We want to start building our own LiDAR mapping drones. Our survey crews map quarries, road cuttings and flood banks, and hired aircraft are never there when the weather is. I need a battery-powered multirotor that carries our standard laser scanner. Plan on 50 a year. The crews look after them in the yard with hand tools, so a bent leg or a damaged arm has to be replaceable there.

The scanner is fixed: 103 mm across, 72 mm long, 830 g, 12 V and 8 W. Its foot has a central 1/4-20 thread and two 4 mm locating holes 88.9 mm apart. It must sweep across the flight line, with a clear view down and to both sides. When it comes off and goes back on, it should return within 0.1° about its own axis. Allow 2 kg for the whole payload, including inertial unit, satellite receiver and logger. We need live position corrections, raw data saved for later, and the survey copied off by USB. The survey antenna must sit above the propellers.

I'm after 12 minutes in the air per pack, with some charge left at landing. Keep it under 10 kg at take-off, 1.35 m across the propeller tips and 650 mm high, so it travels whole in the van. If one motor quits over a site, it still has to come home. It should take a 3 g landing, stand on a 15° slope, and keep the scanner at least 60 mm off the ground. The pilot must be able to tell which way it's pointing. We fly in dry weather only, but the sites are dusty.

**Design reasoning**

**Eight rotors inside 1.35 metres**

The motor-out demand decides the layout. A plain quadcopter that loses a motor loses a corner, so I need at least two rotors per corner or more corners. Eight 15-inch propellers in a flat ring would span 1,377 mm even with their tips touching, which breaks the limit. Fourteen-inch ones would fit at about 1,337 mm with 20 mm between tips, and would hover on less power. But they need four more arms, about 0.5 kg with their roots, and eight roots crowd the centre where the speed controllers and board must go. I choose four arms with one motor above and one below each tip, turning against each other. The motors sit 415 mm from the centre, so the span is 2 × (415 + 190.5) = 1,211 mm.

The motors are bought outrunners: 0.45 N m rated, 0.62 N m peak, 7,000 rpm under the propeller. Rated torque at that speed is 330 W. With 65 % blade efficiency, one 0.114 m² disc lifts about 23 N. A quarter of an 8.5 kg craft is 21 N, so the rotor left on a damaged corner can just carry it. At the permitted 10 kg it would need 24.5 N and fail, so I hold myself to 8.5 kg. The lower rotor works in the upper one's wash. Counting a pair as one and a half rotors gives about 140 N in all, 1.7 times the weight.

Ideal hover power over four discs is about 720 W. At 58 % overall that becomes 1,250 W. A six-cell 14 Ah pack holds 311 Wh, and four fifths of it lasts 11.9 minutes. Six cells keep the hover current to 56 A; four would need 84 A.

**Arms and centre**

Each arm is an 18 × 1.5 mm 6061 tube, sawn and drilled in a jig. I design for 40 N from a rotor pair. The weakest section is 188 mm from the centre, where 3.1 mm holes pierce the top and bottom walls. There the moment is 40 × 227 = 9,080 N mm on 226 mm³, or 40 MPa, and perhaps 120 MPa at a hole's edge, against a yield of about 270 MPa. Carbon tube would save about 30 g an arm, which isn't worth clamping and pinning a laminate.

Two clamps, 44 mm apart, hold each root between two 2 mm plates of 7075, 310 mm across. The lower clamp halves are 27 mm saddles, so the plates stand 40 mm apart and leave a bay for the power board and eight 40 A controllers. Posts tie the plates together near their corners. Pins pressed into the inner saddles and one tip clamp on each arm enter holes in the tubes: they place and clock the arms and motors, while the clamps carry the load.

Besides the saddles, the craft uses 27 clamp halves, each 8 mm long. At 50 craft that is only 11 m of section a year, too little for an extrusion die, so they are milled. Plates and leg blades are laser-cut, and posts and the mast head turned. None of these needs tooling of its own.

**Three feet and a clear view**

The nose points between two arms, and the scanner's axis lies along it. One leg stands dead ahead on a short tube of its own; the other two hang from the rear arms. The scan plane is 72 mm ahead of the centre. The tops of the rear legs are about 205 mm behind it, so no leg stands in the sweep. Four legs would resist tipping better but rock on rubble. With three, the nearest tipping edge is 115 mm from the centre. Taking the weight at arm height, 268 mm, it tips at about 23°.

Each leg is a narrow V of two 3 mm 7075 blades, joined at the toe. At 3 g the nose leg takes 41 % of 250 N, or 103 N, and the blades see about 63 MPa below their heads. The rear legs pass about 10 mm inboard of the lower propeller tips before running out beneath them.

**Keeping scanner and inertial unit together**

Scanner and inertial unit share one milled 6.35 mm bracket, so both feel the same motion. A round dowel places the scanner and a diamond pin clocks it. The play at the pins adds up to ±0.05 mm over 88.9 mm, or ±0.03°. Two round pins would jam on a small error in hole spacing; the diamond pin allows 0.13 mm either way.

Bracket, electronics box and scanner hang from four wire-rope isolators of 8 N/mm each. With 2 kg that gives √(32,000/2)/2π = 20 Hz. The rotors turn at 80 to 90 Hz in hover, so about 6 % of their shake gets through. The scanner's head can turn at 20 Hz too, so it must run well away from that speed, or the isolators must change. The rope is its own tether; rubber mounts would need one added.

**Power, leads and sky**

The battery rides on top, on foam between two tray lips, under one strap. Its keyed plug is the main isolator. Two 8 AWG leads run from the socket into the power board, which fuses every branch. The main feed has no fuse, because one blown fuse would stop all the rotors. Six phase wires run inside each arm.

The compass sits at the tail, near the battery leads. I give those leads half a twist and estimate 5 µT of disturbance in hover and 14 µT at full throttle, still to be tested. The earth's level field is only about 20 µT, so that could turn the heading by 14° and over 40°. The compass must move away from the leads, or the flight controller correct for their current.

The survey antenna stands on a 10 mm mast, its base 184 mm above the upper propeller hubs. Corrections come by radio through the flight controller to the receiver in the box, and the logger keeps the raw observations. Two USB sockets sit behind a window in the box wall, which a silicone plug closes. A light strip on one rear arm shows the heading.

**Building and mending it**

Saddles, posts, controllers and power board go on the bottom plate first. The wired arms drop on to their pins, the inner clamps are tightened, and the top plate closes the frame. Tray, legs, mast and payload follow, and the propellers go on last, after a test without them.

A leg comes off with four screws. Replacing a single blade means drilling out the toe rivet, so crews should carry whole legs. For an arm, the tray and top plate come off first. Holes over the inner clamp screws let the plate lift while the other arms stay set. With the tray off, fuses are reached through windows in the top plate.

**Check against the brief**

- Volume of 50 a year: met, except that the box sleeve has a section of its own, under 4 m a year, still to be priced. That is too little for a die here too, so the sleeve is wire-cut from a 6061 block, which costs machine time.
- Scanner fit and clear view: met. Screw and pins match its foot, and the scan plane lies 205 mm ahead of the rear legs and 119 mm behind the nose leg.
- Refit within 0.1°: met on pin play, 0.06° from end to end, if the scanner's holes are 4.04 mm as drawn. Up to 4.06 mm would do; they are still to be gauged. The scanner's screw sits behind the circuit boards, though, so lid, logger and payload board must come out first.
- Payload of 2 kg: met. Scanner and box take 1.6 kg of it.
- Corrections, raw data and USB: provided; the radio link is to be tested.
- Antenna above the propellers: met. The mast's own resonance is near 60 Hz (5 N/mm, 35 g), which the rotors pass while spinning up, so its sway must be measured and the mast damped if it builds up.
- Twelve minutes: just met by estimate, with 19.6 % of the charge left. There is no margin; to be tested. If it falls short, the pack must grow or the craft lose weight.
- Under 10 kg: met, 8.5 kg with full payload.
- Span and height: met, 1,211 mm and 558 mm.
- Motor out: 23 N against 21 N on paper; to be tested.
- Landing at 3 g: met by calculation in the leg blades (63 MPa of about 500), their screws (about 220 N each of 330) and the nose tube (103 N × 125 mm on 296 mm³, 43 MPa of about 270); the frame plates are to be tested. A 1 m/s drop on concrete is another matter. If the frame sinks 0.7 mm under its own weight, that drop gives about 13 g. The nose tube then sees about 190 MPa, and the blade screws are asked for about 970 N each where friction holds about 330 N, so the leg will shift in its holes. Two dowels in each blade's head have to take that load, and aren't in the model yet.
- Slope of 15°: met, 23°.
- Scanner clearance of 60 mm: met, 70 mm.
- Visible heading: light fitted; its range is to be tested.
- Yard repair: met with keys and a small spanner, except for the riveted toes.
- Dust: not met yet. The motors are open and their bearings only shielded. A run in dust must set when those bearings are changed, and the design doesn't have that interval yet. The power board lies open between the plates, so it is coated after soldering, with its sockets masked. Vents in the box lid would let dust on to the logger, so the lid is closed and the USB window plugged. The box then has to take up about 12 W. Over a 12-minute flight that would warm its 0.75 kg by some 14 °C even if no heat left it, but the logger's own heat is still to be measured.

design.py (build123d, millimetres) builds the pieces and their assembly, and ends with product, the parts list, where each made piece names the folder of its shop programs. Its other words: bodies: what moves as one, the first standing still; joins: how the copies of a body hold; joints: a tree, each at 0 in the pose drawn; cables: drawn only; order: each copy with the way it comes from, and how far; show: about six seconds of the product at work; yearly: how many are made in a year; spec: the ratings, loads, sizes and flows of such a product; drives: what moves each axis; tools: tool points with their payload; balances: it walks, flies, swims or balances. Part 1 of 3:

FILE: design.py
"""Coaxial eight-rotor LiDAR survey drone: an open plate frame on three legs, battery on top, scanner below."""

import math

from build123d import *


# ---- Threads: pitch and clearance hole. Every screw without a lock nut goes in with medium thread-locker, a plastic-safe one in plastic;
# M3 is tightened to 1 N m, but the brass standoffs to 0.4, and the mast's set screw and the screws of GPS puck and battery socket to 0.2.
PITCH = {2: 0.4, 3: 0.5, 4: 0.7, 6.35: 0.706, 8: 0.75, 10: 0.75}  # 6.35 is the SMA thread, 1/4-36 UNS; 8 and 10 are fine panel threads
CLEAR = {3: 3.4, 4: 4.5, 6.35: 6.6, 8: 8.2, 10: 10.2}
SMA_D, BUTTON_D, SOCKET_D = 6.35, 8, 10
PANEL_NUTS = {SMA_D: (7.9, 1.8), BUTTON_D: (10, 2), SOCKET_D: (12, 2)}  # across flats, thick
FLANGE_T, SCREW_FLANGE_D, NUT_FLANGE_D = 0.5, 6.9, 7.5  # spread a clamp's force over the plate
COUNTERSINK, SUNK = 6.9, 0.09  # for an ISO 10642 M3 head, which lies so far under the face

# ---- Layout. The arms lie along x and y; the body's own x points to the nose, its y to port.
ARM_Z = 268
MOTOR_R = 415
HEADING = -45
ARMS = (0, 90, 180, 270)  # right, far, left, near
BLADE_ANGLES = (43, 46, 149, 60, 141, 90, 27, 174)  # upper and lower propeller of each arm, at rest
CLOCKWISE = (0, 3, 4, 7)  # seen from above; the other four turn anticlockwise
SHEET = 2
LEAD_IN = 0.3
PLUG_GRIP, SLEEVE_GRIP = 0.02, 0.1  # a side: plugs as they sit in their sockets, silicone in its holes

TUBE_D, TUBE_WALL = 18, 1.5
ARM_FROM, ARM_TO = 96, 445
NOSE_FROM, NOSE_TO = 128, 200  # stub that carries the front leg
TUBE_PLUG_L, TUBE_PLUG_RIM, TUBE_PLUG_RIBS, TUBE_BUSH_BORE = 6, 1.5, 3, 12
WIRE_X, WIRE_HOLE, LEAD_SLEEVE_L = 15, 9, 12.5  # the phase wires' way from the motor into the arm

# ---- Clamps
CLAMP_W, CLAMP_H, CLAMP_T = 31, 13, 8
CLAMP_GAP = 0.5  # each half stops short of the tube's middle, so that the screws squeeze
CLAMP_SCREWS = 24
TIP_CLAMP_X = 25
TIP_BOLT_L = 40  # its full thread passes the lock nut's nylon ring
ROOT_CLAMP_R = (104, 148)
NOSE_CLAMP_R = (136, 174)
HEAD_ROOM = 6.5  # the top plate lifts off over the inner clamps' screws, and the arms stay set
SADDLE_H = 27
SADDLE_WINDOW = (15, 10, 18)  # width, height, centre under the tube's axis
SADDLE_TAPS = (10.5, 7)  # depth from the split face and from the foot
TUBE_PIN_D, TUBE_PIN_L = 3, 6  # from below into the tube's wall: pins place and clock each tube, motor pair and the mast
TUBE_PIN_HOLE, TUBE_PIN_Z = TUBE_PIN_D - 0.02, CLAMP_H - TUBE_PIN_L

# ---- Centre frame
FRAME_HALF, FRAME_CUT, FRAME_CORNER_R = 155, 54, 10
FRAME_EDGE_BREAK = 0.3  # on both faces of both plates: outline, windows and grommet holes
TOP_Z = ARM_Z + CLAMP_H
BOTTOM_Z = ARM_Z - SADDLE_H - SHEET
WINDOW_AT, WINDOW_SIZE, WINDOW_R = (110, 40), (36, 32), 7
FUSE_WINDOW_R, FUSE_WINDOW = 41, (22, 46)  # four round the flight controller, over the power board's fuses and plugs
POST_AT, POST_D, POST_H, POST_TAP = (140, 105), 6, CLAMP_H + SADDLE_H, 8
MOTOR_PLATE_L, MOTOR_PLATE_D, MOTOR_RELIEF = 60, 42, 10

# ---- Motor: outrunner 4014, bought whole, shimmed and balanced; z from its mounting face
MOTOR_D, MOTOR_BOLTS = 45, 25
BASE_D, BASE_H, BASE_EDGE = 44, 5, 1.5
BASE_SHOULDER_D, BEARING_TUBE_D, BEARING_TUBE_H, BEARING_TUBE_BORE = 18, 14.96, 25.5, 9.5
BEARING_BORE, BEARING_D, BEARING_W, BEARING_RINGS = 5, 11, 5, (6.9, 7.3)  # 685ZZ
BEARING_SEAT_D = BEARING_D - 0.01  # M7: the outer rings are pressed in lightly
WASHER_D, WASHER_T, END_PLAY = 6.8, 1, 0.05  # the washer is chosen to leave this play
BEARING_Z = (WASHER_T, BEARING_TUBE_H - BEARING_W)
STATOR_D, STATOR_BORE, STATOR_Z, STATOR_H, STATOR_TEETH, STATOR_YOKE_D, TOOTH_W = 40, 15, 8.5, 14, 18, 21, 2.4
COIL_R, COIL_OVER = (11.2, 18.3), 2.8
CAN_Z, CAN_H, CAN_BORE, MAGNETS, MAGNET_W, AIR_GAP = 6, 18.5, 43, 24, 4.2, 0.25
BELL_Z, BELL_RIM_H, BELL_TOP, BELL_TOP_D = CAN_Z + CAN_H, 1.5, 34, 28
BELL_SPIGOT_D, BELL_SPIGOT_H, BELL_BORE, BELL_CEILING = 42.96, 1.8, 40.6, BEARING_TUBE_H + WASHER_T
BELL_WINDOWS, BELL_WINDOW_R, BELL_SPOKE, BELL_WINDOW_CORNER = 6, (11, 18), 3.5, 2.2
SHAFT_D, SHAFT_PRESS_D, SHAFT_FROM = 4.99, 5.02, -1.8  # g6: it slides through the inner rings; pressed into the bell up to its collar
CLIP_GROOVE_D, CLIP_T, CLIP_D = 3.2, 0.6, 7  # DIN 6799 3.2
ADAPTER_D, ADAPTER_H = 19, 11

# ---- Propeller, 15 x 5.5 inch; its seat is the usual 4 mm pilot with two M3 at 12 mm
PROP_Z, PROP_HUB_D, PROP_HUB_H, PROP_PILOT, PROP_SCREWS = BELL_TOP + ADAPTER_H, 23, 4.5, 4, 12
PILOT_D, SHAFT_TO = PROP_PILOT - 0.05, PROP_Z + PROP_HUB_H - 0.5
COVER_T = 3
BLADE = [  # radius, chord, blade angle, thickness
    (5, 15, 0, 3), (15, 16, 2, 3), (28, 22, 13, 3), (45, 33, 21, 3), (65, 42, 22, 2.8), (85, 39, 16, 2.6),
    (110, 33, 12, 2.3), (140, 26, 9, 1.9), (168, 19, 8, 1.5), (183, 13, 7, 1.2), (190.5, 6, 7, 0.8)]

# ---- Legs: two blades in a narrow V. Blade x runs outward, y up from the tube's axis
LEG_R, NOSE_LEG_R = 188, 191
LEG_PLACES = ((90, LEG_R), (180, LEG_R), (HEADING, NOSE_LEG_R))  # direction, radius
KEY_HOLE = 3.1  # in the tube, for its pins and for the screw in the collar that sets the leg plumb and keeps it so
BLADE_T, RIVET_D, RIVET_HOLE, RIVET_HEADS, KEY_ROOM = 3, 3, 3.2, ((5.5, 0.9), (4.5, 0.8)), 3
COLLAR_W, COLLAR_T, COLLAR_TOP, COLLAR_BOTTOM, COLLAR_SLIT = 23, 14, 17, -26, 3.2
COLLAR_SCREW_Y, COLLAR_TAP, PINCH_Y = 13, 7, -21
BLADE_HEAD_W, BLADE_BENDS = 17, (-16, -22)  # where the inner and the outer edge leave the head
KNEE, KNEE_W = (36, -106), 12.5
FOOT_R, TOE_R, FOOT_ROOM, FOOT_L = 6, 4.8, 8.6, 8
LEG_LEAN = round(math.degrees(math.asin((COLLAR_W / 2 - 0.05) / (ARM_Z - FOOT_R + TOE_R))), 2)  # the toes meet
TOE = (112, -(ARM_Z - FOOT_R) / math.cos(math.radians(LEG_LEAN)))
SHIN = math.degrees(math.atan2(TOE[1] - KNEE[1], TOE[0] - KNEE[0]))
LEG_SLOTS, LEG_SLOT_W = (*((start, start + 12) for start in range(18, 90, 15)), (100, 130), (133, 160)), 4  # from the knee along the shin
LEG_SPACER_D, LEG_SPACER_TAP = 7, 6
LIGHT_FROM, LIGHT_TO, LIGHT_T = 199, 384, 2.5

# ---- Mast and antennas; z from the arm's axis
MAST_R, MAST_D, MAST_WALL, MAST_SEAT, MAST_L = 188, 10, 1, 16, 225
MAST_SOCKET, MAST_FOOT_L, MAST_BOSS_D, MAST_BOSS_TOP, MAST_FOOT_TAP = 10.1, 20, 19, 28, 8
COAX_ROOM, COAX_HOLE, COAX_Z, COAX_SLEEVE_OVER, MAST_SCREW_Z = 7, 4, 13, 1, 22
MAST_HEAD_D, MAST_HEAD_H, MAST_HEAD_GRIP, MAST_HEAD_WALL, JACK_ROOM = 14, 20, 14, 2, 9.5
ANTENNA_D, ANTENNA_H = 27, 41
RADIO_AT, RADIO_SIZE, RADIO_SCREWS = (-97, -117), (40, 30, 15), 24
WHIP_REACH, WHIP_H, WHIP_D = 25, 100, 6
RECEIVER_AT, RECEIVER_SIZE, RECEIVER_WIRE = (126, -73), (28, 22, 17), 28
GPS_X, GPS_D, GPS_H, GPS_SCREWS = -155, 50, 20, 20

# ---- Battery and tray, in the body's frame
TRAY_SPACER_H, TRAY_SPACERS = 20, [(x, y) for x in (-55, 85) for y in (-26, 26)]
TRAY_Z, TRAY_T = TOP_Z + SHEET + TRAY_SPACER_H, 3
ON_TRAY = TRAY_Z + TRAY_T
BATTERY_X, BATTERY_SIZE, BATTERY_EDGE, BATTERY_END = 16, (168, 64, 71), 5, (46, 58, 13)
PAD_T, BATTERY_PAD = 2, (156, 60)
BATTERY_Z = ON_TRAY + PAD_T
TRAY_EAR, TRAY_WINDOW, TRAY_WINDOW_X = (-27, -80), (34, 36), (-24, 56)
LIP_W, LIP_H, LIP_R, LIP_ROOT, LIP_PLAY = 36, 13, 4, 2, 3  # a lip at each end of the tray stops the pack and leaves room for a long one
LIP_BEND = BATTERY_SIZE[0] / 2 + LIP_PLAY - LIP_R  # from the pack's middle to the start of the bend
STRAP_W, STRAP_T, STRAP_TAIL = 25, 1.5, (38, 12)
PLUG_AT, PLUG_SIZE, PLUG_R, PLUG_PINS, PLUG_SCREWS = (-45, -60), (14, 28), 5, 14, 24  # EC8, fixed in the tray with its grooved faces fore and aft
SOCKET_H, SOCKET_FLANGE, PLUG_H, PLUG_NOSE = 17, (33, 9, 5), 31, 12
MAIN_LEAD_D, MAIN_LEAD_R, PACK_LEADS_Y, PACK_LEADS_Z = 6.5, 20, (8, 16), 18  # 8 AWG; plus and minus leave the pack's rear end
BATTERY_GROMMET, LEAD_GROMMET, LEAD_GROMMET_AT = (40, 34, 46), (12, 8, 16), (-127, -110)  # hole, bore, lip; the socket's flange passes the first

# ---- Electrics in the frame
ESC_AT, ESC_SIZE, ESC_SCREWS = (146, 62.5), (12, 65, 32), 50
PHASE_PLUG, PHASE_PLUG_PITCH = (4.6, 12, 3.5, 6.5), 6  # sleeve and pin, each across and long
CLIP_DROP, CLIP_BASE, COAX_Y, COAX_CLIPS_X, SUPPLY_CLIP_Y = 5, (12, 12, 1.2), -12, (126, 68), -147
CONTROLLER_SIZE, CONTROLLER_PAD, RIBBON_Y, BACKUP_X = (62, 44, 15), (56, 38), 34, 34
POWER_BOARD, POWER_BOARD_T, POWER_BOARD_HOLES, BOARD_CORNER_R, BOARD_HOLE = 116, 2, 70, 4, 3.2
BOARD_SPACER_H, BATTERY_LEAD_HOLE, XT60_PIN_HOLE, XT30_PIN_HOLE = 8, 5.2, 2.7, 1.8
BATTERY_PADS = ((-38.5, -51), (-51, -38.5))  # plus and minus: the socket's leads are soldered in
POWER_BOARD_Z = BOTTOM_Z + SHEET + BOARD_SPACER_H
XT60_AT, XT60_SIZE, XT60_PINS, XT60_BODY, XT60_NOSE, XT60_PLUG = (50, 11), (15.5, 8.2), 7.2, 7.6, 7.7, 16
THROTTLE_AT, LIGHT_PLUG_AT, PAYLOAD_OUTLET_AT = (52, 27), (-34, -7), (-11, -33.5)
PH_PITCH, PH_H, XA_PITCH, XA_H, XT30_PINS, XT30_H = 2, 8, 2.5, 10, 5, 17  # JST PH, latching JST XA and XT30, mated
FUSE_TOP, FUSE_BOTTOM, FUSE_D = (-131, -108, 222), (-116, -104, 191), 11
TRIGGER_PLUG_AT, TRIGGER_PLUG_SIZE = (48, -FRAME_HALF - 2.5, 240), (8, 5, 13)

# ---- Payload mount, in the body's frame
DECK_POST_D, DECK_POST_H, DECK_POST_TAP, DECK_POSTS = 10, 23, 8, [(x, y) for x in (-18, 35) for y in (-58, 58)]
DECK_Z = BOTTOM_Z - DECK_POST_H - SHEET
DECK_OUTLINE, DECK_WINDOW = [(-27, 66), (43, 66), (66, 42)], (22, 34, 76)  # port half; centre, length, width
ISOLATOR_H, ISOLATOR_PAD, ISOLATOR_ROPE, ISOLATORS = 24, (12, 12, 5), 2, [(x, y) for x in (-5, 55) for y in (-32, 32)]
PAYLOAD_PLATE_T = 3
PAYLOAD_PLATE_Z = DECK_Z - ISOLATOR_H - PAYLOAD_PLATE_T
PAYLOAD_PLATE_X, PAYLOAD_PLATE_SIZE, PAYLOAD_WINDOWS = 4, (124, 86), ((38, 32, 36), (-18, 30, 24))
HANGER_H, HANGER_X, HANGER_Y = 15, (12, -42), 18

# ---- Payload: z along the scanner's axis from its seat, y up, x to port
BOX, BOX_R, BOX_WALL, SLEEVE_L, BRACKET_T, LID_T = 100, 20, 2.5, 75, 6.35, 3
PAYLOAD_X, PAYLOAD_Z = 28, PAYLOAD_PLATE_Z - HANGER_H - BOX / 2
BOX_SCREWS, BOX_BOSS_D, BOX_TAP, RIB_W, RIB_T = 79, 9, 10.5, 9, 8
SCANNER_D, SCANNER_BASE_H, SCANNER_WINDOW_H, SCANNER_CAP_H, SCANNER_WINDOW_D = 103, 24, 40, 8, 101
SCANNER_DOWELS, DOWEL_D, DOWEL_L = 88.9, 4, 10  # the scanner's standard foot: 1/4-20 and two dowels
DOWEL_HOLE, SCANNER_TAP = DOWEL_D - 0.02, 7.1
# A round dowel places the scanner and a diamond pin clocks it: together they take 0.13 either way in the holes' distance
DIAMOND_D, DIAMOND_LAND, DIAMOND_W = 3.98, 1, 3.2  # the head: over its lands, each land, over its relieved corners
DIAMOND_SHANK = 3  # the head seats on the bracket, and the scanner shuts it in
DIAMOND_HOLE = DIAMOND_SHANK - 0.02
SCANNER_HEAD_D, SPINDLE_D, SPINDLE_H, LENS_D = 90, 16, 22, 26
SCANNER_LEAD_AT, SCANNER_LEAD_SLOT = (-28, 6), (22, 8)  # lets the scanner's plug through
MODULE_Y, MODULE_SIZE, MODULE_SCREWS, MODULE_FLANGE, IMU_H, RTK_H, IMU_SEAT = 25, (45, 32), 38, 4, 22, 11, 1
STACK_HOLES, STACK_GAPS, STACK_BOARD, STACK_BOARD_T = 60, (30, 20), 70, 1.6
STANDOFF_FLATS, STUD_L, STUD_UNDERCUT = 5.5, 6, 0.75
PAYLOAD_BOARD_Z = -BRACKET_T - STACK_GAPS[0] - STACK_BOARD_T
LOGGER_Z = PAYLOAD_BOARD_Z - STACK_GAPS[1]
# The payload board's plugs face aft, and no two have the same number of pins: pins, x, y, turn as seen from there
PAYLOAD_PLUGS = {"power": (2, -28, -17, 90), "trigger": (3, -20, 26, 0), "button": (5, 15, -27, 0), "imu": (6, -8, -24, 0),
                 "rtk": (7, -4, 24, 0), "scanner": (8, 21, 6, 90), "logger": (9, -27, 2, 90)}
PORT_AT, PORT_WINDOW, PORT_WINDOW_R = (8, -67.5), (20, 19), 3  # y, z; the window lets two plugs' hoods of 16 x 8 up to the sockets
USB_SHELL, USB_MOUTH, USB_TONGUE, USB_PITCH = (17.5, 14.5, 15.9), (9, 12.5, 5.12), (8.5, 11.1, 1.84), 8.5  # twin USB-A: deep, wide, high
PORT_FACE = BOX_WALL + 0.5 - BOX / 2
USB_CAP_T = 6  # the wall takes 2.5 of it, and the rest stands out for the fingers
SMA_AT, BUTTON_AT, LAMP_AT, FIX_LAMP_TURN = (24, -63), (-14, -20), (-26, -20), 15  # the second lamp lies so far round the corner
TRIGGER_SOCKET_AT, POWER_SOCKET_AT = (18, -24), (-4, -24)  # to port, ahead of the boards, so that no lead hangs on the lid
LAMP_D, LAMP_HOLE = 3, 3.1
SOCKET_FLANGE_H, SOCKET_DEPTH, ELBOW_Z, ELBOW_ARM, ELBOW_D = 3, 12, 15.5, 24, 12.5  # M8 connectors, from the panel's face
DRIVE_AT, DRIVE_SIZE, DRIVE_LIFT = (-22, -20), (42, 22, 0.8), 2.5  # M.2 2242

ABOVE, BELOW = (Align.CENTER, Align.CENTER, Align.MIN), (Align.CENTER, Align.CENTER, Align.MAX)
BODY = Rot(0, 0, HEADING)
FLIP = Rot(180, 0, 0)


# ---------------------------------------------------------------- patterns and features

def turned(angle, x, y):
    """The point x, y turned about the origin."""
    point = Vector(x, y).rotate(Axis.Z, angle)
    return point.X, point.Y


def square(side):
    return [(x * side / 2, y * side / 2) for x in (-1, 1) for y in (-1, 1)]


def beside_arms(x, y):
    """Eight points: one on each side of each arm."""
    return [turned(arm, x, side * y) for arm in ARMS for side in (1, -1)]


ROOT_CLAMPS = [(arm, r) for arm in ARMS for r in ROOT_CLAMP_R] + [(HEADING, r) for r in NOSE_CLAMP_R]
INNER_HOLES, OUTER_HOLES = [[turned(arm, r, side * CLAMP_SCREWS / 2) for arm, r in ROOT_CLAMPS[k::2] for side in (1, -1)] for k in (0, 1)]
ROOT_HOLES = INNER_HOLES + OUTER_HOLES
POST_HOLES = beside_arms(*POST_AT)
ESC_HOLES = beside_arms(ESC_AT[0], ESC_AT[1] - ESC_SCREWS / 2) + beside_arms(ESC_AT[0], ESC_AT[1] + ESC_SCREWS / 2)
BOARD_HOLES = [turned(HEADING, *p) for p in square(POWER_BOARD_HOLES)]
RADIO_HOLES = [(RADIO_AT[0] + side * RADIO_SCREWS / 2, RADIO_AT[1]) for side in (1, -1)]
GPS_HOLES = [turned(HEADING, GPS_X, side * GPS_SCREWS / 2) for side in (1, -1)]
TRAY_HOLES = [turned(HEADING, *p) for p in TRAY_SPACERS]
DECK_HOLES = [turned(HEADING, *p) for p in DECK_POSTS]
SOCKET_HOLES = [(PLUG_AT[0] + side * PLUG_SCREWS / 2, PLUG_AT[1]) for side in (1, -1)]
HANGERS = [(x, side * HANGER_Y) for x in HANGER_X for side in (1, -1)]
MOTOR_HOLES = [turned(45 + 90 * k, MOTOR_BOLTS / 2, 0) for k in range(4)]
TIP_HOLES = [(x * TIP_CLAMP_X, y * CLAMP_SCREWS / 2) for x in (-1, 1) for y in (-1, 1)]
CLAMP_HOLES = [(0, side * CLAMP_SCREWS / 2) for side in (1, -1)]
PROP_HOLES = [(side * PROP_SCREWS / 2, 0) for side in (1, -1)]
MODULE_HOLES = [(side * MODULE_SCREWS / 2, y) for y in (-MODULE_Y, MODULE_Y) for side in (1, -1)]
DOWEL_HOLES = [(side * SCANNER_DOWELS / 2, 0) for side in (1, -1)]


def half_section(points):
    """The half section of a round piece, from (radius, z) corners."""
    with BuildSketch(Plane.XZ) as section:
        with BuildLine():
            Polyline(points, close=True)
        make_face()
    return section.sketch


def tapped_hole(d, depth, drilled=None):
    """A blind tapped hole down from each current place, drilled three pitches deeper."""
    Cylinder(d / 2, depth, align=BELOW, mode=Mode.SUBTRACT)
    Cylinder((d - PITCH[d]) / 2, drilled or depth + 3 * PITCH[d], align=BELOW, mode=Mode.SUBTRACT)


def through_holes(d, points):
    with Locations(*points):
        Hole(d / 2)


def leg_face(side, x=0, y=0, out=0):
    """The plane of a leg blade's inner face, at x, y of the blade and so far out from it; its z points outward."""
    lean = math.radians(LEG_LEAN)
    up, normal = Vector(0, side * math.sin(lean), math.cos(lean)), Vector(0, side * math.cos(lean), -math.sin(lean))
    return Plane(Vector(x, side * COLLAR_W / 2, 0) + up * y + normal * out, x_dir=(1, 0, 0), z_dir=normal)


def leg_half_width(z):
    return COLLAR_W / 2 + z * math.tan(math.radians(LEG_LEAN))


def side_wall(side, y, z):
    """The plane of the box's side at y, z; its z points outward."""
    return Plane((side * BOX / 2, y, z), x_dir=(0, 1, 0), z_dir=(side, 0, 0))


BOX_CORNER = Pos(BOX_R - BOX / 2, BOX_R - BOX / 2)
LAMP_WALLS = [side_wall(-1, *LAMP_AT).location,
              BOX_CORNER * Rot(0, 0, FIX_LAMP_TURN) * BOX_CORNER.inverse() * side_wall(-1, BOX_R - BOX / 2, LAMP_AT[1]).location]


# ---------------------------------------------------------------- frame

def frame_outline():
    with BuildSketch() as outline:
        corners = [turned(arm, FRAME_HALF, side * (FRAME_HALF - FRAME_CUT)) for arm in ARMS for side in (-1, 1)]
        Polygon(*corners, align=None)
        fillet(outline.vertices(), FRAME_CORNER_R)
        for arm in ARMS:
            with Locations(*[turned(arm, WINDOW_AT[0], side * WINDOW_AT[1]) for side in (1, -1)]):
                RectangleRounded(*WINDOW_SIZE, WINDOW_R, rotation=arm, mode=Mode.SUBTRACT)
    return outline.sketch


def make_top_plate():
    with BuildPart() as plate:
        extrude(frame_outline(), SHEET)
        with BuildSketch():
            with PolarLocations(FUSE_WINDOW_R, 4, HEADING):
                RectangleRounded(*FUSE_WINDOW, WINDOW_R)
        extrude(amount=SHEET, mode=Mode.SUBTRACT)
        through_holes(BATTERY_GROMMET[0], [turned(HEADING, *PLUG_AT)])
        through_holes(CLEAR[3], OUTER_HOLES + POST_HOLES + TRAY_HOLES + GPS_HOLES)
        through_holes(HEAD_ROOM, INNER_HOLES)
    return plate.part


def make_bottom_plate():
    with BuildPart() as plate:
        extrude(frame_outline(), SHEET)
        with BuildSketch():  # cooling air for the power board
            RectangleRounded(POWER_BOARD_HOLES - 2 * WINDOW_R, POWER_BOARD_HOLES - 2 * WINDOW_R, WINDOW_R, rotation=HEADING)
        extrude(amount=SHEET, mode=Mode.SUBTRACT)
        through_holes(LEAD_GROMMET[0], [LEAD_GROMMET_AT])
        through_holes(CLEAR[3], ROOT_HOLES + POST_HOLES + ESC_HOLES + BOARD_HOLES + RADIO_HOLES)
        through_holes(CLEAR[4], DECK_HOLES)
    return plate.part


def tray_floor(reach):
    """The tray seen from above, with a tab at each end that reaches so far from the pack's middle."""
    rear, front, half = BATTERY_X - LIP_BEND + LIP_ROOT, BATTERY_X + LIP_BEND - LIP_ROOT, BATTERY_SIZE[1] / 2
    with BuildSketch() as floor:
        Polygon((rear, TRAY_EAR[1]), TRAY_EAR, (TRAY_EAR[0], -half), (front, -half), (front, half), (rear, half), align=None)
        fillet(floor.vertices(), BATTERY_EDGE)
        with Locations((BATTERY_X, 0)):
            Rectangle(2 * reach, LIP_W)
        fillet(floor.vertices().filter_by(lambda v: abs(abs(v.Y) - LIP_W / 2) < 0.1 and rear - 0.1 < v.X < front + 0.1), LIP_ROOT - 0.5)
        with Locations(*[(x, 0) for x in TRAY_WINDOW_X]):
            RectangleRounded(*TRAY_WINDOW, WINDOW_R, mode=Mode.SUBTRACT)
        with Locations(PLUG_AT):
            RectangleRounded(PLUG_SIZE[0] + 0.6, PLUG_SIZE[1] + 0.6, PLUG_R, mode=Mode.SUBTRACT)
        with Locations(*SOCKET_HOLES):
            Circle(CLEAR[3] / 2, mode=Mode.SUBTRACT)
    return floor.sketch


def make_battery_tray():
    with BuildPart() as lip:
        with BuildSketch(Plane.XZ), Locations((LIP_BEND, TRAY_T + LIP_R)):
            Circle(LIP_R + TRAY_T)
            Circle(LIP_R, mode=Mode.SUBTRACT)
            Rectangle(LIP_H, LIP_H, align=(Align.MIN, Align.MAX), mode=Mode.INTERSECT)
            with Locations((LIP_R, 0)):
                Rectangle(TRAY_T, LIP_H - LIP_R, align=(Align.MIN, Align.MIN))
        extrude(amount=LIP_W / 2, both=True)
        fillet(lip.edges().filter_by(Axis.X).group_by(Axis.Z)[-1], LIP_R)
    with BuildPart() as tray:
        extrude(tray_floor(LIP_BEND), TRAY_T)
        with Locations((BATTERY_X, 0)), PolarLocations(0, 2):
            add(lip.part)
        with Locations(*[(x, y, TRAY_T) for x, y in TRAY_SPACERS]):  # sunk heads keep clear of the pack
            CounterSinkHole(CLEAR[3] / 2, COUNTERSINK / 2, counter_sink_angle=90)
    return tray.part


def make_isolator_deck():
    with BuildPart() as deck:
        with BuildSketch() as outline:
            Polygon(*[(x, -y) for x, y in DECK_OUTLINE], *DECK_OUTLINE[::-1], align=None)
            fillet(outline.vertices(), WINDOW_R)
            with Locations((DECK_WINDOW[0], 0)):
                RectangleRounded(*DECK_WINDOW[1:], WINDOW_R, mode=Mode.SUBTRACT)
        extrude(amount=SHEET)
        through_holes(CLEAR[4], DECK_POSTS + ISOLATORS)
    return deck.part


def make_payload_plate():
    with BuildPart() as plate:
        with BuildSketch():
            with Locations((PAYLOAD_PLATE_X, 0)):
                RectangleRounded(*PAYLOAD_PLATE_SIZE, WINDOW_R)
            for x, length, width in PAYLOAD_WINDOWS:
                with Locations((x, 0)):
                    RectangleRounded(length, width, WINDOW_R, mode=Mode.SUBTRACT)
        extrude(amount=PAYLOAD_PLATE_T)
        through_holes(CLEAR[4], ISOLATORS + HANGERS)
    return plate.part


def make_motor_plate():
    with BuildPart() as plate:
        with BuildSketch() as outline:
            Rectangle(MOTOR_PLATE_L, CLAMP_W + 2)
            Circle(MOTOR_PLATE_D / 2)
            fillet(outline.vertices(), 4)
        extrude(amount=SHEET)
        through_holes(MOTOR_RELIEF, [(0, 0)])
        through_holes(WIRE_HOLE, [(-WIRE_X, 0)])
        through_holes(CLEAR[3], MOTOR_HOLES + TIP_HOLES)
    return plate.part


def tube(d, wall, length):
    with BuildPart() as length_of_tube:
        with BuildSketch(Plane.YZ):
            Circle(d / 2)
            Circle(d / 2 - wall, mode=Mode.SUBTRACT)
        extrude(amount=length)
    return length_of_tube.part


ARM_PINS = (ROOT_CLAMP_R[0], MAST_R, MOTOR_R - TIP_CLAMP_X)  # for the inner saddle, the mast and the motors


def key_holes(start, above, below):
    """Through one wall of a tube that begins at the radius start."""
    with Locations(Pos(above - start, 0), *[Pos(r - start, 0) * FLIP for r in below]):
        Cylinder(KEY_HOLE / 2, TUBE_D, align=ABOVE, mode=Mode.SUBTRACT)


def make_arm_tube():
    with BuildPart() as arm:
        add(tube(TUBE_D, TUBE_WALL, ARM_TO - ARM_FROM))
        through_holes(WIRE_HOLE, [(MOTOR_R - WIRE_X - ARM_FROM, 0)])
        key_holes(ARM_FROM, LEG_R, ARM_PINS)
    return arm.part


def make_nose_tube():
    with BuildPart() as stub:
        add(tube(TUBE_D, TUBE_WALL, NOSE_TO - NOSE_FROM))
        key_holes(NOSE_FROM, NOSE_LEG_R, NOSE_CLAMP_R[:1])
    return stub.part


def make_mast():
    return tube(MAST_D, MAST_WALL, MAST_L)


def make_tube_plug():
    """Its rim bears on z = 0. The ribs are 15.6 across when free, and drawn as the tube bends them"""
    crest, bore, pitch = TUBE_D / 2 - TUBE_WALL + PLUG_GRIP, TUBE_BUSH_BORE / 2, TUBE_PLUG_L / TUBE_PLUG_RIBS
    ribs = [(crest - less, (k + along) * pitch - TUBE_PLUG_L) for k in range(TUBE_PLUG_RIBS) for less, along in ((0.6, 0), (0, 0.4), (0, 0.7), (0.6, 0.7))]
    with BuildPart() as plug:
        revolve(half_section([(0, 0), (bore, 0), (bore, -TUBE_PLUG_L), *ribs, (crest - 0.6, 0),
                              (TUBE_D / 2, 0), (TUBE_D / 2, TUBE_PLUG_RIM - 0.5), (TUBE_D / 2 - 0.5, TUBE_PLUG_RIM), (0, TUBE_PLUG_RIM)]), Axis.Z)
    return plug.part


def make_tube_bush():
    with BuildPart() as bush:
        add(make_tube_plug())
        Hole(TUBE_BUSH_BORE / 2)
    return bush.part


def make_lead_sleeve():
    return ring(WIRE_HOLE + 2 * SLEEVE_GRIP, WIRE_HOLE - 1, LEAD_SLEEVE_L)


def make_coax_sleeve():
    return ring(COAX_HOLE + 2 * SLEEVE_GRIP, COAX_HOLE - 1.5, (MAST_FOOT_L - COAX_ROOM) / 2 + 2 * COAX_SLEEVE_OVER)


def clamp_section(height):
    """Half a tube clamp, across the tube's axis."""
    with BuildSketch(Plane.YZ) as section:
        with Locations((0, CLAMP_GAP)):
            Rectangle(CLAMP_W, height - CLAMP_GAP, align=(Align.CENTER, Align.MIN))
        Circle(TUBE_D / 2, mode=Mode.SUBTRACT)
        chamfer(section.vertices(), LEAD_IN)
    return section.sketch


def make_tube_clamp():
    with BuildPart() as clamp:
        extrude(clamp_section(CLAMP_H), CLAMP_T / 2, both=True)
        through_holes(CLEAR[3], CLAMP_HOLES)
    return clamp.part


def make_keyed_clamp():
    with BuildPart() as clamp:
        add(make_tube_clamp())
        Hole(TUBE_PIN_HOLE / 2)
    return clamp.part


def make_root_saddle():
    with BuildPart() as saddle:
        extrude(clamp_section(SADDLE_H), CLAMP_T / 2, both=True)
        with BuildSketch(Plane.YZ):
            with Locations((0, SADDLE_WINDOW[2])):
                RectangleRounded(*SADDLE_WINDOW[:2], 3.5)
        extrude(amount=CLAMP_T, both=True, mode=Mode.SUBTRACT)
        Cylinder(TUBE_PIN_HOLE / 2, SADDLE_WINDOW[2], align=ABOVE, mode=Mode.SUBTRACT)
        with Locations(Pos(0, 0, CLAMP_GAP) * FLIP), Locations(*CLAMP_HOLES):
            tapped_hole(3, SADDLE_TAPS[0])
        with Locations((0, 0, SADDLE_H)), Locations(*CLAMP_HOLES):
            tapped_hole(3, SADDLE_TAPS[1])
    return saddle.part


def post(d, height, thread, depth):
    with BuildPart() as pillar:
        Cylinder(d / 2, height, align=ABOVE)
        chamfer(pillar.edges().filter_by(GeomType.CIRCLE), LEAD_IN)
        with Locations(FLIP, Pos(0, 0, height)):
            tapped_hole(thread, depth)
    return pillar.part


def make_frame_post():
    return post(POST_D, POST_H, 3, POST_TAP)


def make_deck_post():
    return post(DECK_POST_D, DECK_POST_H, 4, DECK_POST_TAP)


def foam_pad(size):
    with BuildPart() as pad:
        with BuildSketch():
            RectangleRounded(*size, 4)
        extrude(amount=PAD_T)
    return pad.part


def make_battery_pad():
    with BuildPart() as pad:
        add(foam_pad(BATTERY_PAD))
        through_holes(KEY_ROOM, [(x - BATTERY_X, y) for x, y in TRAY_SPACERS])  # a key reaches the tray's screws
    return pad.part


def make_controller_pad():
    return foam_pad(CONTROLLER_PAD)


# ---------------------------------------------------------------- legs

def make_leg_blade():
    knee, toe, across = Vector(KNEE), Vector(TOE), Vector(turned(SHIN + 90, 1, 0))
    half = BLADE_HEAD_W / 2
    with BuildPart() as blade:
        with BuildSketch() as outline:
            with BuildLine():
                Polyline(toe + across * TOE_R, knee + across * KNEE_W / 2, (half, BLADE_BENDS[1]), (half, COLLAR_TOP + 1),
                         (-half, COLLAR_TOP + 1), (-half, BLADE_BENDS[0]), knee - across * KNEE_W / 2, toe - across * TOE_R)
                ThreePointArc(toe - across * TOE_R, toe + Vector(turned(SHIN, TOE_R, 0)), toe + across * TOE_R)
            make_face()
            fillet(outline.vertices().group_by(Axis.Y)[-1], 4)
            fillet(outline.vertices().filter_by(lambda v: KNEE[1] - KNEE_W < v.Y < 0), 25)
            for start, end in LEG_SLOTS:
                with Locations(knee + Vector(turned(SHIN, (start + end) / 2, 0))):
                    SlotOverall(end - start, LEG_SLOT_W, rotation=SHIN, mode=Mode.SUBTRACT)
        extrude(amount=BLADE_T / 2, both=True)
        through_holes(CLEAR[3], [(0, COLLAR_SCREW_Y), (0, -COLLAR_SCREW_Y), KNEE])
        through_holes(RIVET_HOLE, [TOE])
        through_holes(KEY_ROOM, [(0, PINCH_Y)])  # a key reaches the pinch screw
    return blade.part


def collar_section():
    with BuildSketch(Plane.YZ) as section:
        Polygon(*[(side * leg_half_width(z), z) for side, z in ((1, COLLAR_BOTTOM), (1, COLLAR_TOP), (-1, COLLAR_TOP), (-1, COLLAR_BOTTOM))], align=None)
        chamfer(section.vertices(), 1)
    return section.sketch


def make_leg_collar():
    """A slit collar whose flanks give the blades their lean"""
    with BuildPart() as collar:
        extrude(collar_section(), COLLAR_T / 2, both=True)
        with Locations(Plane.YZ):
            Hole(TUBE_D / 2)
        Box(COLLAR_T, COLLAR_SLIT, -COLLAR_BOTTOM, align=BELOW, mode=Mode.SUBTRACT)
        with Locations(*[leg_face(side, y=COLLAR_SCREW_Y) for side in (1, -1)]):
            tapped_hole(3, COLLAR_TAP)
        with Locations(*[leg_face(side, y=-COLLAR_SCREW_Y) for side in (1, -1)]):
            tapped_hole(3, COLLAR_TAP, drilled=COLLAR_W / 2 - 1)
        with Locations(leg_face(-1, y=PINCH_Y)):
            CounterSinkHole(CLEAR[3] / 2, COUNTERSINK / 2, COLLAR_W / 2 - 1, 90)
            Cylinder(3 / 2, COLLAR_W, align=BELOW, mode=Mode.SUBTRACT)
        Cylinder(3 / 2, COLLAR_TOP, align=ABOVE, mode=Mode.SUBTRACT)
    return collar.part


KNEE_Z = leg_face(1, *KNEE).origin.Z
KNEE_HALF = leg_half_width(KNEE_Z)


def make_leg_spacer():
    ends = [Pos(-KNEE[0], 0, -KNEE_Z) * leg_face(side, *KNEE).location for side in (1, -1)]
    with BuildPart() as spacer:
        Cylinder(LEG_SPACER_D / 2, 2 * KNEE_HALF + 2, rotation=(90, 0, 0))
        for end in ends:
            split(bisect_by=Plane(end), keep=Keep.BOTTOM)
        with Locations(*ends):
            tapped_hole(3, LEG_SPACER_TAP, drilled=KNEE_HALF + 0.5)
    return spacer.part


TOE_Z = leg_face(1, *TOE).origin.Z


def make_toe_rivet():
    """As set. It draws the toes flat together, which are drawn straight"""
    with BuildPart() as rivet:
        with Locations((0, 0, -BLADE_T / 2 * math.sin(math.radians(LEG_LEAN)))):
            Cylinder(RIVET_D / 2, 2 * (leg_half_width(TOE_Z) + BLADE_T) + 0.4, rotation=(90, 0, 0))
        for side, (across, high) in zip((1, -1), RIVET_HEADS):
            with Locations(Pos(-TOE[0], 0, -TOE_Z) * leg_face(side, *TOE, BLADE_T).location):
                Cone(across / 2, across / 2 - high, high, align=ABOVE)
    return rivet.part


def make_foot_cap():
    """Its x runs along the shin; it covers both toes and their rivet."""
    half = FOOT_ROOM / 2 + FOOT_R - TOE_R
    with BuildPart() as cap:
        with BuildSketch():
            Circle(FOOT_R)
            Rectangle(FOOT_L, 2 * FOOT_R, align=(Align.MAX, Align.CENTER))
        extrude(amount=half, both=True)
        fillet(cap.edges().filter_by(lambda e: abs(e.center().Z) > half - 0.1 and e.center().X > 0.1 - FOOT_L), 1.5)
        with BuildSketch():
            Circle(TOE_R)
            Rectangle(FOOT_L, 2 * TOE_R, align=(Align.MAX, Align.CENTER))
        extrude(amount=FOOT_ROOM / 2, both=True, mode=Mode.SUBTRACT)
    return cap.part


def make_heading_light():
    with BuildPart() as strip:
        with BuildSketch(Plane.YZ):
            Circle(TUBE_D / 2 + LIGHT_T)
            Circle(TUBE_D / 2, mode=Mode.SUBTRACT)
            with Locations((0, -1)):
                Rectangle(2 * TUBE_D, TUBE_D, align=(Align.CENTER, Align.MIN), mode=Mode.SUBTRACT)
        extrude(amount=LIGHT_TO - LIGHT_FROM)
    return strip.part


# ---------------------------------------------------------------- motor and propeller

def make_motor_base():
    rim, shoulder, outside, seat, bore = (d / 2 for d in (BASE_D, BASE_SHOULDER_D, BEARING_TUBE_D, BEARING_SEAT_D, BEARING_TUBE_BORE))
    low, high = BEARING_Z[0] + BEARING_W, BEARING_Z[1]
    with BuildPart() as base:
        revolve(half_section([
            (seat + LEAD_IN, 0), (rim - BASE_EDGE, 0), (rim, BASE_EDGE), (rim, BASE_H - LEAD_IN), (rim - LEAD_IN, BASE_H), (shoulder, BASE_H),
            (shoulder, STATOR_Z), (outside, STATOR_Z), (outside, BEARING_TUBE_H - LEAD_IN), (outside - LEAD_IN, BEARING_TUBE_H),
            (seat + LEAD_IN, BEARING_TUBE_H), (seat, BEARING_TUBE_H - LEAD_IN), (seat, high), (bore, high), (bore, low), (seat, low), (seat, LEAD_IN)]), Axis.Z)
        with PolarLocations(WIRE_X, 4):  # air, and the phase wires
            Hole(WIRE_HOLE / 2)
        through_holes(3, MOTOR_HOLES)
    return base.part


def bell_window():
    """One air window of the bell, about +x."""
    half = math.pi / BELL_WINDOWS
    inner, outer = [(r, r * math.tan(half) - BELL_SPOKE / 2 / math.cos(half)) for r in BELL_WINDOW_R]
    with BuildSketch() as window:
        Polygon((inner[0], -inner[1]), (outer[0], -outer[1]), outer, inner, align=None)
        fillet(window.vertices(), BELL_WINDOW_CORNER)
    return window.sketch


def make_motor_bell():
    rim, spigot, bore, hole, mouth = MOTOR_D / 2, BELL_SPIGOT_D / 2, BELL_BORE / 2, BEARING_BORE / 2, BELL_Z - BELL_SPIGOT_H
    window = bell_window()
    with BuildPart() as bell:
        revolve(half_section([
            (bore, mouth), (spigot - LEAD_IN, mouth), (spigot, mouth + LEAD_IN), (spigot, BELL_Z), (rim, BELL_Z), (rim, BELL_Z + BELL_RIM_H),
            (BELL_TOP_D / 2, BELL_TOP), (hole + LEAD_IN, BELL_TOP), (hole, BELL_TOP - LEAD_IN), (hole, BELL_CEILING),
            (bore - 1, BELL_CEILING), (bore, BELL_CEILING - 1)]), Axis.Z)
        with BuildSketch(Plane.XY.offset(BELL_TOP)):
            with PolarLocations(0, BELL_WINDOWS, 180 / BELL_WINDOWS):
                add(window)
        extrude(amount=mouth - BELL_TOP, mode=Mode.SUBTRACT)
        through_holes(3, PROP_HOLES)
    return bell.part


def make_motor_shaft():
    run, collar, press, pilot, groove = (d / 2 for d in (SHAFT_D, WASHER_D, SHAFT_PRESS_D, PILOT_D, CLIP_GROOVE_D))
    flank, step = -CLIP_T - END_PLAY, BELL_TOP - 0.5
    with BuildPart() as shaft:
        revolve(half_section([
            (0, SHAFT_FROM), (run - LEAD_IN, SHAFT_FROM), (run, SHAFT_FROM + LEAD_IN), (run, flank), (groove, flank), (groove, 0), (run, 0),
            (run, BEARING_TUBE_H), (collar, BEARING_TUBE_H), (collar, BELL_CEILING), (press, BELL_CEILING), (press, step),
            (pilot, step), (pilot, SHAFT_TO - LEAD_IN), (pilot - LEAD_IN, SHAFT_TO), (0, SHAFT_TO)]), Axis.Z)
    return shaft.part


def make_propeller_adapter():
    with BuildPart() as adapter:
        Cylinder(ADAPTER_D / 2, ADAPTER_H, align=ABOVE)
        Hole(PROP_PILOT / 2)
        chamfer(adapter.edges().filter_by(GeomType.CIRCLE), LEAD_IN)
        through_holes(CLEAR[3], PROP_HOLES)
    return adapter.part


def make_propeller_cover():
    with BuildPart() as cover:
        Cylinder(ADAPTER_D / 2 + 0.5, COVER_T, align=ABOVE)
        through_holes(CLEAR[3], PROP_HOLES)
    return cover.part


def make_stator_core():
    with BuildPart() as core:
        with BuildSketch(Plane.XY.offset(STATOR_Z)):
            Circle(STATOR_D / 2)
            Circle(STATOR_D / 2 - 1.2, mode=Mode.SUBTRACT)
            with PolarLocations(STATOR_D / 2, STATOR_TEETH, 180 / STATOR_TEETH):  # slot openings
                Rectangle(4, 1.6, mode=Mode.SUBTRACT)
            with PolarLocations(STATOR_D / 2 - 0.6, STATOR_TEETH):
                Rectangle(STATOR_D / 4, TOOTH_W, align=(Align.MAX, Align.CENTER))
            Circle(STATOR_YOKE_D / 2)
            Circle(STATOR_BORE / 2, mode=Mode.SUBTRACT)
        extrude(amount=STATOR_H)
    return core.part


def make_stator_winding():
    inner, outer = [(r, r * math.tan(math.pi / STATOR_TEETH) - 0.25) for r in COIL_R]
    with BuildPart() as winding:
        with BuildSketch(Plane.XY.offset(STATOR_Z - COIL_OVER)):
            with PolarLocations(0, STATOR_TEETH):
                Polygon((inner[0], -inner[1]), (outer[0], -outer[1]), outer, inner, align=None)
        extrude(amount=STATOR_H + 2 * COIL_OVER)
        with BuildSketch(Plane.XY.offset(STATOR_Z - COIL_OVER)):  # the links from coil to coil
            Circle(COIL_R[0] + 1)
            Circle(COIL_R[0] - 1, mode=Mode.SUBTRACT)
        extrude(amount=COIL_OVER - 0.5)
        with Locations((0, 0, STATOR_Z)), PolarLocations(sum(COIL_R) / 2, STATOR_TEETH):
            Box(COIL_R[1] - COIL_R[0] + 1, TOOTH_W, STATOR_H, align=ABOVE, mode=Mode.SUBTRACT)
    return winding.part


def make_magnet_ring():
    with BuildPart() as ring:
        with BuildSketch(Plane.XY.offset(CAN_Z)):
            Circle(MOTOR_D / 2)
            Circle(CAN_BORE / 2, mode=Mode.SUBTRACT)
        extrude(amount=CAN_H)
        with Locations((0, 0, STATOR_Z)), PolarLocations(STATOR_D / 2 + AIR_GAP, MAGNETS):
            Box((CAN_BORE - STATOR_D) / 2, MAGNET_W, STATOR_H, align=(Align.MIN, Align.CENTER, Align.MIN))
    return ring.part


def ring(outside, bore, height):
    with BuildPart() as plain:
        Cylinder(outside / 2, height, align=ABOVE)
        Hole(bore / 2)
    return plain.part


def make_bearing_outer_ring():
    with BuildPart() as outer:
        add(ring(BEARING_D, BEARING_RINGS[1], BEARING_W))
        chamfer(outer.edges().filter_by(GeomType.CIRCLE).group_by(SortBy.RADIUS)[-1], LEAD_IN)
    return outer.part


def make_bearing_inner_ring():
    return ring(BEARING_RINGS[0], BEARING_BORE, BEARING_W)


def make_thrust_washer():
    return ring(WASHER_D, BEARING_BORE + 0.1, WASHER_T)


def make_e_clip():
    with BuildPart() as clip:
        add(ring(CLIP_D, CLIP_GROOVE_D, CLIP_T))
        with BuildSketch():
            Polygon((0, -1.35), (CLIP_D / 2, -1.9), (CLIP_D / 2, 1.9), (0, 1.35), align=None)
        extrude(amount=CLIP_T, mode=Mode.SUBTRACT)
    return clip.part


def aerofoil(radius, chord, angle, thick, hand):
    """A blade section across x; hand 1 leads toward +y, anticlockwise."""
    def point(along, up):
        y, z = turned(angle, -along * chord, up * thick + 0.03 * chord * math.sin(math.pi * along) * min(angle / 12, 1))
        return Vector(radius, hand * (y + 0.42 * chord + 1), z + PROP_HUB_H / 2 + angle / 30)
    back = [(0, 0), (0.04, 0.26), (0.15, 0.45), (0.35, 0.5), (0.7, 0.32), (1, 0.07)]
    upper, lower = [[point(along, side * up) for along, up in back] for side in (1, -1)]
    return Face(Wire([Edge.make_spline(edge, parameters=[math.sqrt(along) for along, _ in back]) for edge in (upper, lower)] + [Edge.make_line(upper[-1], lower[-1])]))


def propeller(hand):
    with BuildPart() as blade:
        loft([aerofoil(*row, hand) for row in BLADE])
    with BuildPart() as prop:
        Cylinder(PROP_HUB_D / 2, PROP_HUB_H, align=ABOVE)
        with PolarLocations(0, 2):
            add(blade.part)
        through_holes(PROP_PILOT, [(0, 0)])
        through_holes(3.2, PROP_HOLES)
    return prop.part


def make_propeller_cw():
    return propeller(-1)


def make_propeller_ccw():
    return propeller(1)


# ---------------------------------------------------------------- mast, antennas, avionics

def make_mast_foot():
    with BuildPart() as foot:
        extrude(clamp_section(MAST_SEAT), MAST_FOOT_L / 2, both=True)
        with Locations((0, 0, MAST_SEAT)):
            Cylinder(MAST_BOSS_D / 2, MAST_BOSS_TOP - MAST_SEAT, align=ABOVE)
            Cylinder(MAST_SOCKET / 2, MAST_BOSS_TOP - MAST_SEAT, align=ABOVE, mode=Mode.SUBTRACT)
            Cylinder(COAX_ROOM / 2, MAST_SEAT - COAX_Z + COAX_HOLE / 2, align=BELOW, mode=Mode.SUBTRACT)
        chamfer(foot.edges().group_by(Axis.Z)[-1], LEAD_IN)
        for z, d in ((COAX_Z, COAX_HOLE), (MAST_SCREW_Z, 3)):
            with Locations(Plane.YZ.shift_origin((0, 0, z))):
                Cylinder(d / 2, MAST_FOOT_L, align=ABOVE, mode=Mode.SUBTRACT)
        with Locations(Pos(0, 0, CLAMP_GAP) * FLIP), Locations(*CLAMP_HOLES):
            tapped_hole(3, MAST_FOOT_TAP)
    return foot.part


def make_mast_head():
    outside, socket, room, hole, roof = MAST_HEAD_D / 2, MAST_SOCKET / 2, JACK_ROOM / 2, CLEAR[SMA_D] / 2, MAST_HEAD_H - MAST_HEAD_WALL
    with BuildPart() as head:
        revolve(half_section([
            (socket + LEAD_IN, 0), (outside - LEAD_IN, 0), (outside, LEAD_IN), (outside, MAST_HEAD_H), (hole, MAST_HEAD_H),
            (hole, roof), (room, roof), (room, MAST_HEAD_GRIP), (socket, MAST_HEAD_GRIP), (socket, LEAD_IN)]), Axis.Z)
    return head.part


def make_antenna_jack():
    """SMA bulkhead jack; its collar bears on z = 0."""
    with BuildPart() as jack:
        Cylinder(SMA_D / 2, 9, align=ABOVE)
        Cylinder(2, 8, align=BELOW)
        with BuildSketch():
            RegularPolygon(4, 6, major_radius=False)
        extrude(amount=-2.5)
    return jack.part


def make_rtk_antenna():
    with BuildPart() as antenna:
        revolve(half_section([(0, 8), (SMA_D / 2, 8), (SMA_D / 2, 0), (6, 0), (6, 2), (ANTENNA_D / 2 + 1, 2), (ANTENNA_D / 2 + 1, 4.5),
                              (ANTENNA_D / 2, 5), (ANTENNA_D / 2, ANTENNA_H), (0, ANTENNA_H)]), Axis.Z)
        fillet(antenna.edges().group_by(Axis.Z)[-1], 2)
    return antenna.part


def case(size, corner=3):
    """A small case that stands on z = 0."""
    with BuildPart() as shell:
        with BuildSketch():
            RectangleRounded(*size[:2], corner)
        extrude(amount=size[2])
        fillet(shell.edges().group_by(Axis.Z)[-1], 1)
    return shell.part

def make_downlink_radio():
    """It hangs by its face at z = 0; the SMA port points to +y."""
    with BuildPart() as radio:
        add(case(RADIO_SIZE))
        with Locations(Plane.XZ.shift_origin((0, 0, RADIO_SIZE[2] / 2))):
            Cylinder(SMA_D / 2, RADIO_SIZE[1] / 2 + 6, align=BELOW)
        with Locations((RADIO_SCREWS / 2, 0), (-RADIO_SCREWS / 2, 0)):
            Cylinder(3 / 2, 6, align=ABOVE, mode=Mode.SUBTRACT)
    return radio.part


def make_downlink_antenna():
    """Elbow whip: its nut sits at the origin, the elbow runs to -y, the whip up z."""
    reach = WHIP_REACH + 5
    with BuildPart() as whip:
        revolve(half_section([(0, -4), (4.5, -4), (4.5, 22), (WHIP_D / 2, 34), (WHIP_D / 2 - 1, WHIP_H - 9), (WHIP_D / 2, WHIP_H - 7),
                              (WHIP_D / 2, WHIP_H - 1), (WHIP_D / 2 - 1, WHIP_H), (0, WHIP_H)]).moved(Pos(0, -reach)), Axis((0, -reach, 0), (0, 0, 1)))
        with Locations(Plane.XZ):
            Cylinder(3.5, reach, align=ABOVE)
            Cylinder(4.6, 9, align=ABOVE)
            Cylinder(SMA_D / 2, 6.5, align=ABOVE, mode=Mode.SUBTRACT)
    return whip.part


def make_receiver():
    with BuildPart() as receiver:
        add(case(RECEIVER_SIZE))
        with Locations(Plane.YZ.shift_origin((0, 0, RECEIVER_SIZE[2] - 3))):
            Cylinder(1.3, RECEIVER_SIZE[0] / 2 + RECEIVER_WIRE, align=BELOW)
    return receiver.part


def make_gps_puck():
    with BuildPart() as puck:
        Cylinder(GPS_D / 2, GPS_H - 2, align=ABOVE)
        fillet(puck.edges().group_by(Axis.Z)[-1], 8)
        Cylinder(5, GPS_H - 1, align=ABOVE)  # arming button
        with Locations((0, GPS_SCREWS / 2), (0, -GPS_SCREWS / 2)):
            Cylinder(3 / 2, 6, align=ABOVE, mode=Mode.SUBTRACT)
    return puck.part


def make_flight_controller():
    length, width, height = CONTROLLER_SIZE
    with BuildPart() as controller:
        add(case(CONTROLLER_SIZE, 5))
        with Locations((0, 0, height / 2)):  # sockets at both ends and to port
            with GridLocations(length, 11, 2, 3):
                Box(1, 9, 4.5, mode=Mode.SUBTRACT)
            with Locations((0, width / 2)):
                Box(26, 1, 5, mode=Mode.SUBTRACT)
    return controller.part


def make_speed_controller():
    """It stands on edge, fins outward (+x), leads inward."""
    thick, length, height = ESC_SIZE
    with BuildPart() as esc:
        Box(thick, length, height, align=ABOVE)
        fillet(esc.edges().filter_by(Axis.X), 2)
        with Locations(*[(thick / 2, 0, z) for z in range(8, height - 2, 4)]):
            Box(5, length, 2, mode=Mode.SUBTRACT)
        with Locations((0, ESC_SCREWS / 2), (0, -ESC_SCREWS / 2)):
            Cylinder(3 / 2, 5.5, align=ABOVE, mode=Mode.SUBTRACT)
        with Locations(Plane.YZ.offset(-thick / 2) * Pos(0, SADDLE_H)), GridLocations(PHASE_PLUG_PITCH, 1, 3, 1):  # sockets of the phases
            Cylinder(PHASE_PLUG[2] / 2, PHASE_PLUG[3] + 0.5, align=ABOVE, mode=Mode.SUBTRACT)
    return esc.part


def make_phase_plug():
    """The sleeve stands on z = 0, the sprung pin points to -z."""
    sleeve_d, sleeve_l, pin_d, pin_l = PHASE_PLUG
    with BuildPart() as plug:
        Cylinder(pin_d / 2 + PLUG_GRIP, pin_l, align=BELOW)
        chamfer(plug.edges().group_by(Axis.Z)[0], 0.6)
        Cylinder(sleeve_d / 2, sleeve_l, align=ABOVE)
    return plug.part


def cable_clip(bore):
    """It sticks on z = 0; the cable runs along x and goes in through the slit."""
    with BuildPart() as clip:
        Box(*CLIP_BASE, align=ABOVE)
        Box(5, 2, CLIP_DROP, align=ABOVE)
        with Locations(Plane.YZ * Pos(0, CLIP_DROP)):
            Cylinder(bore / 2 + 1, 5)
            Hole(bore / 2)
        with Locations((0, 0, CLIP_DROP)):
            Box(5, 1.2, bore, align=ABOVE, mode=Mode.SUBTRACT)
    return clip.part


def make_coax_clip():
    return cable_clip(2)


def make_supply_clip():
    return cable_clip(5.2)


def board(side, thick, holes):
    with BuildPart() as bare:
        with BuildSketch():
            RectangleRounded(side, side, BOARD_CORNER_R)
        extrude(amount=thick)
        through_holes(BOARD_HOLE, square(holes))
    return bare.part


def make_power_board():
    with BuildPart() as bare:
        add(board(POWER_BOARD, POWER_BOARD_T, POWER_BOARD_HOLES))
        through_holes(BATTERY_LEAD_HOLE, BATTERY_PADS)
        with Locations(*XT60_PLACES), GridLocations(1, XT60_PINS, 1, 2):
            Hole(XT60_PIN_HOLE / 2)
        with Locations(PAYLOAD_OUTLET_AT), GridLocations(XT30_PINS, 1, 2, 1):
            Hole(XT30_PIN_HOLE / 2)
    return bare.part


def xt60_section(less):
    """Across an XT60 plug: two corners are cut off as its key."""
    with BuildSketch(Plane.YZ) as section:
        with Locations((0, XT60_SIZE[1] / 2)):
            Rectangle(XT60_SIZE[0] - 2 * less, XT60_SIZE[1] - 2 * less)
        chamfer(section.vertices().group_by(Axis.X)[0], 2.4 - less)
    return section.sketch


def make_xt60_socket():
    with BuildPart() as socket:
        extrude(xt60_section(0).moved(Pos(-2, 0, 0)), XT60_BODY + 2)
        extrude(xt60_section(0.85), XT60_BODY + XT60_NOSE)
    return socket.part


def make_xt60_plug():
    with BuildPart() as plug:
        extrude(xt60_section(0), XT60_PLUG)
        extrude(xt60_section(0.85 + PLUG_GRIP), XT60_NOSE + 0.3, mode=Mode.SUBTRACT)
    return plug.part


def make_xt30_plug():
    """Board socket and plug as one piece"""
    with BuildPart() as plug:
        Box(10.2, 5.2, XT30_H, align=ABOVE)
        chamfer(plug.edges().filter_by(Axis.Z).group_by(Axis.X)[0], 1.6)
    return plug.part


def ph_plug(pins):
    """A JST PH header with its plug in it, as one piece"""
    with BuildPart() as plug:
        Box((pins + 1) * PH_PITCH, 4.5, PH_H - 2, align=ABOVE)
        Box(pins * PH_PITCH + 1, 3.6, PH_H, align=ABOVE)
    return plug.part


def xa_plug(pins):
    """A JST XA header with its plug latched in it, as one piece"""
    with BuildPart() as plug:
        Box((pins + 1) * XA_PITCH, 6.4, XA_H - 2.5, align=ABOVE)
        Box(pins * XA_PITCH + 1, 4.4, XA_H, align=ABOVE)
        Box(3.6, 3.2, XA_H, align=(Align.CENTER, Align.MIN, Align.MIN))  # latch
    return plug.part


def make_ribbon_plug():
    return xa_plug(12)


def make_backup_plug():
    return xa_plug(2)


def make_trigger_plug():
    with BuildPart() as plug:
        Box(*TRIGGER_PLUG_SIZE)
        chamfer(plug.edges().filter_by(Axis.Y), 1.5)
    return plug.part


def make_fuse_holder():
    length = round(math.dist(FUSE_TOP, FUSE_BOTTOM))
    with BuildPart() as holder:
        revolve(half_section([(0, 0), (3, 0), (FUSE_D / 2, 4), (FUSE_D / 2, length - 9), (2.5, length), (0, length)]), Axis.Z)
    return holder.part


def grommet(hole, bore, lip):
    """The panel lies from z = 0 to SHEET."""
    with BuildPart() as rubber:
        with Locations((0, 0, -1), (0, 0, SHEET + 1)):
            Cylinder(lip / 2, 2)
        fillet(rubber.edges().filter_by(GeomType.CIRCLE), 0.8)
        Cylinder(hole / 2, SHEET, align=ABOVE)
        Hole(bore / 2)
    return rubber.part


def make_battery_grommet():
    return grommet(*BATTERY_GROMMET)


def make_lead_grommet():
    return grommet(*LEAD_GROMMET)


# ---------------------------------------------------------------- battery

def make_battery_cells():
    length, width, height = BATTERY_SIZE
    with BuildPart() as cells:
        Box(length - 3, width - 2, height - 2)
        fillet(cells.edges().filter_by(Axis.X), BATTERY_EDGE - 1)
    return cells.part


def make_battery_wrap():
    """The shrink sleeve, open at both ends."""
    cells = make_battery_cells()
    with BuildPart() as wrap:
        Box(*BATTERY_SIZE)
        fillet(wrap.edges().filter_by(Axis.X), BATTERY_EDGE)
        fillet(wrap.faces().filter_by(Axis.X).edges(), 2)
        add(cells, mode=Mode.SUBTRACT)
        with BuildSketch(Plane.YZ):
            RectangleRounded(*BATTERY_END)
        extrude(amount=BATTERY_SIZE[0], both=True, mode=Mode.SUBTRACT)
    return wrap.part


def make_battery_strap():
    """Round battery and tray, z from the tray's underside; its tail is pressed down along the battery's side."""
    width, height = BATTERY_SIZE[1], BATTERY_SIZE[2] + PAD_T + TRAY_T
    with BuildPart() as strap:
        for more, mode in ((STRAP_T, Mode.ADD), (0, Mode.SUBTRACT)):
            with BuildSketch(Plane.YZ) as loop:
                with Locations((0, height / 2)):
                    Rectangle(width + 2 * more, height + 2 * more)
                fillet(loop.vertices().group_by(Axis.Y)[-1], BATTERY_EDGE + more)
                if more:
                    fillet(loop.vertices().group_by(Axis.Y)[0], more)
            extrude(amount=STRAP_W / 2, both=True, mode=mode)
        with Locations((0, -width / 2, height / 2 - 1)):
            Box(STRAP_TAIL[0] + STRAP_W / 2, 2 * STRAP_T, STRAP_TAIL[1], align=(Align.MAX, Align.MAX, Align.CENTER))
    return strap.part


def plug_nose(more):
    """Round at the minus pole and square at the plus pole, so that it goes in one way only."""
    with BuildSketch() as nose:
        Rectangle(PLUG_SIZE[0] - 3 + 2 * more, PLUG_SIZE[1] - 3 + 2 * more)
        fillet(nose.vertices().group_by(Axis.Y)[-1], PLUG_R + more)
        fillet(nose.vertices().group_by(Axis.Y)[0], PLUG_R / 2 + more)
    return nose.sketch
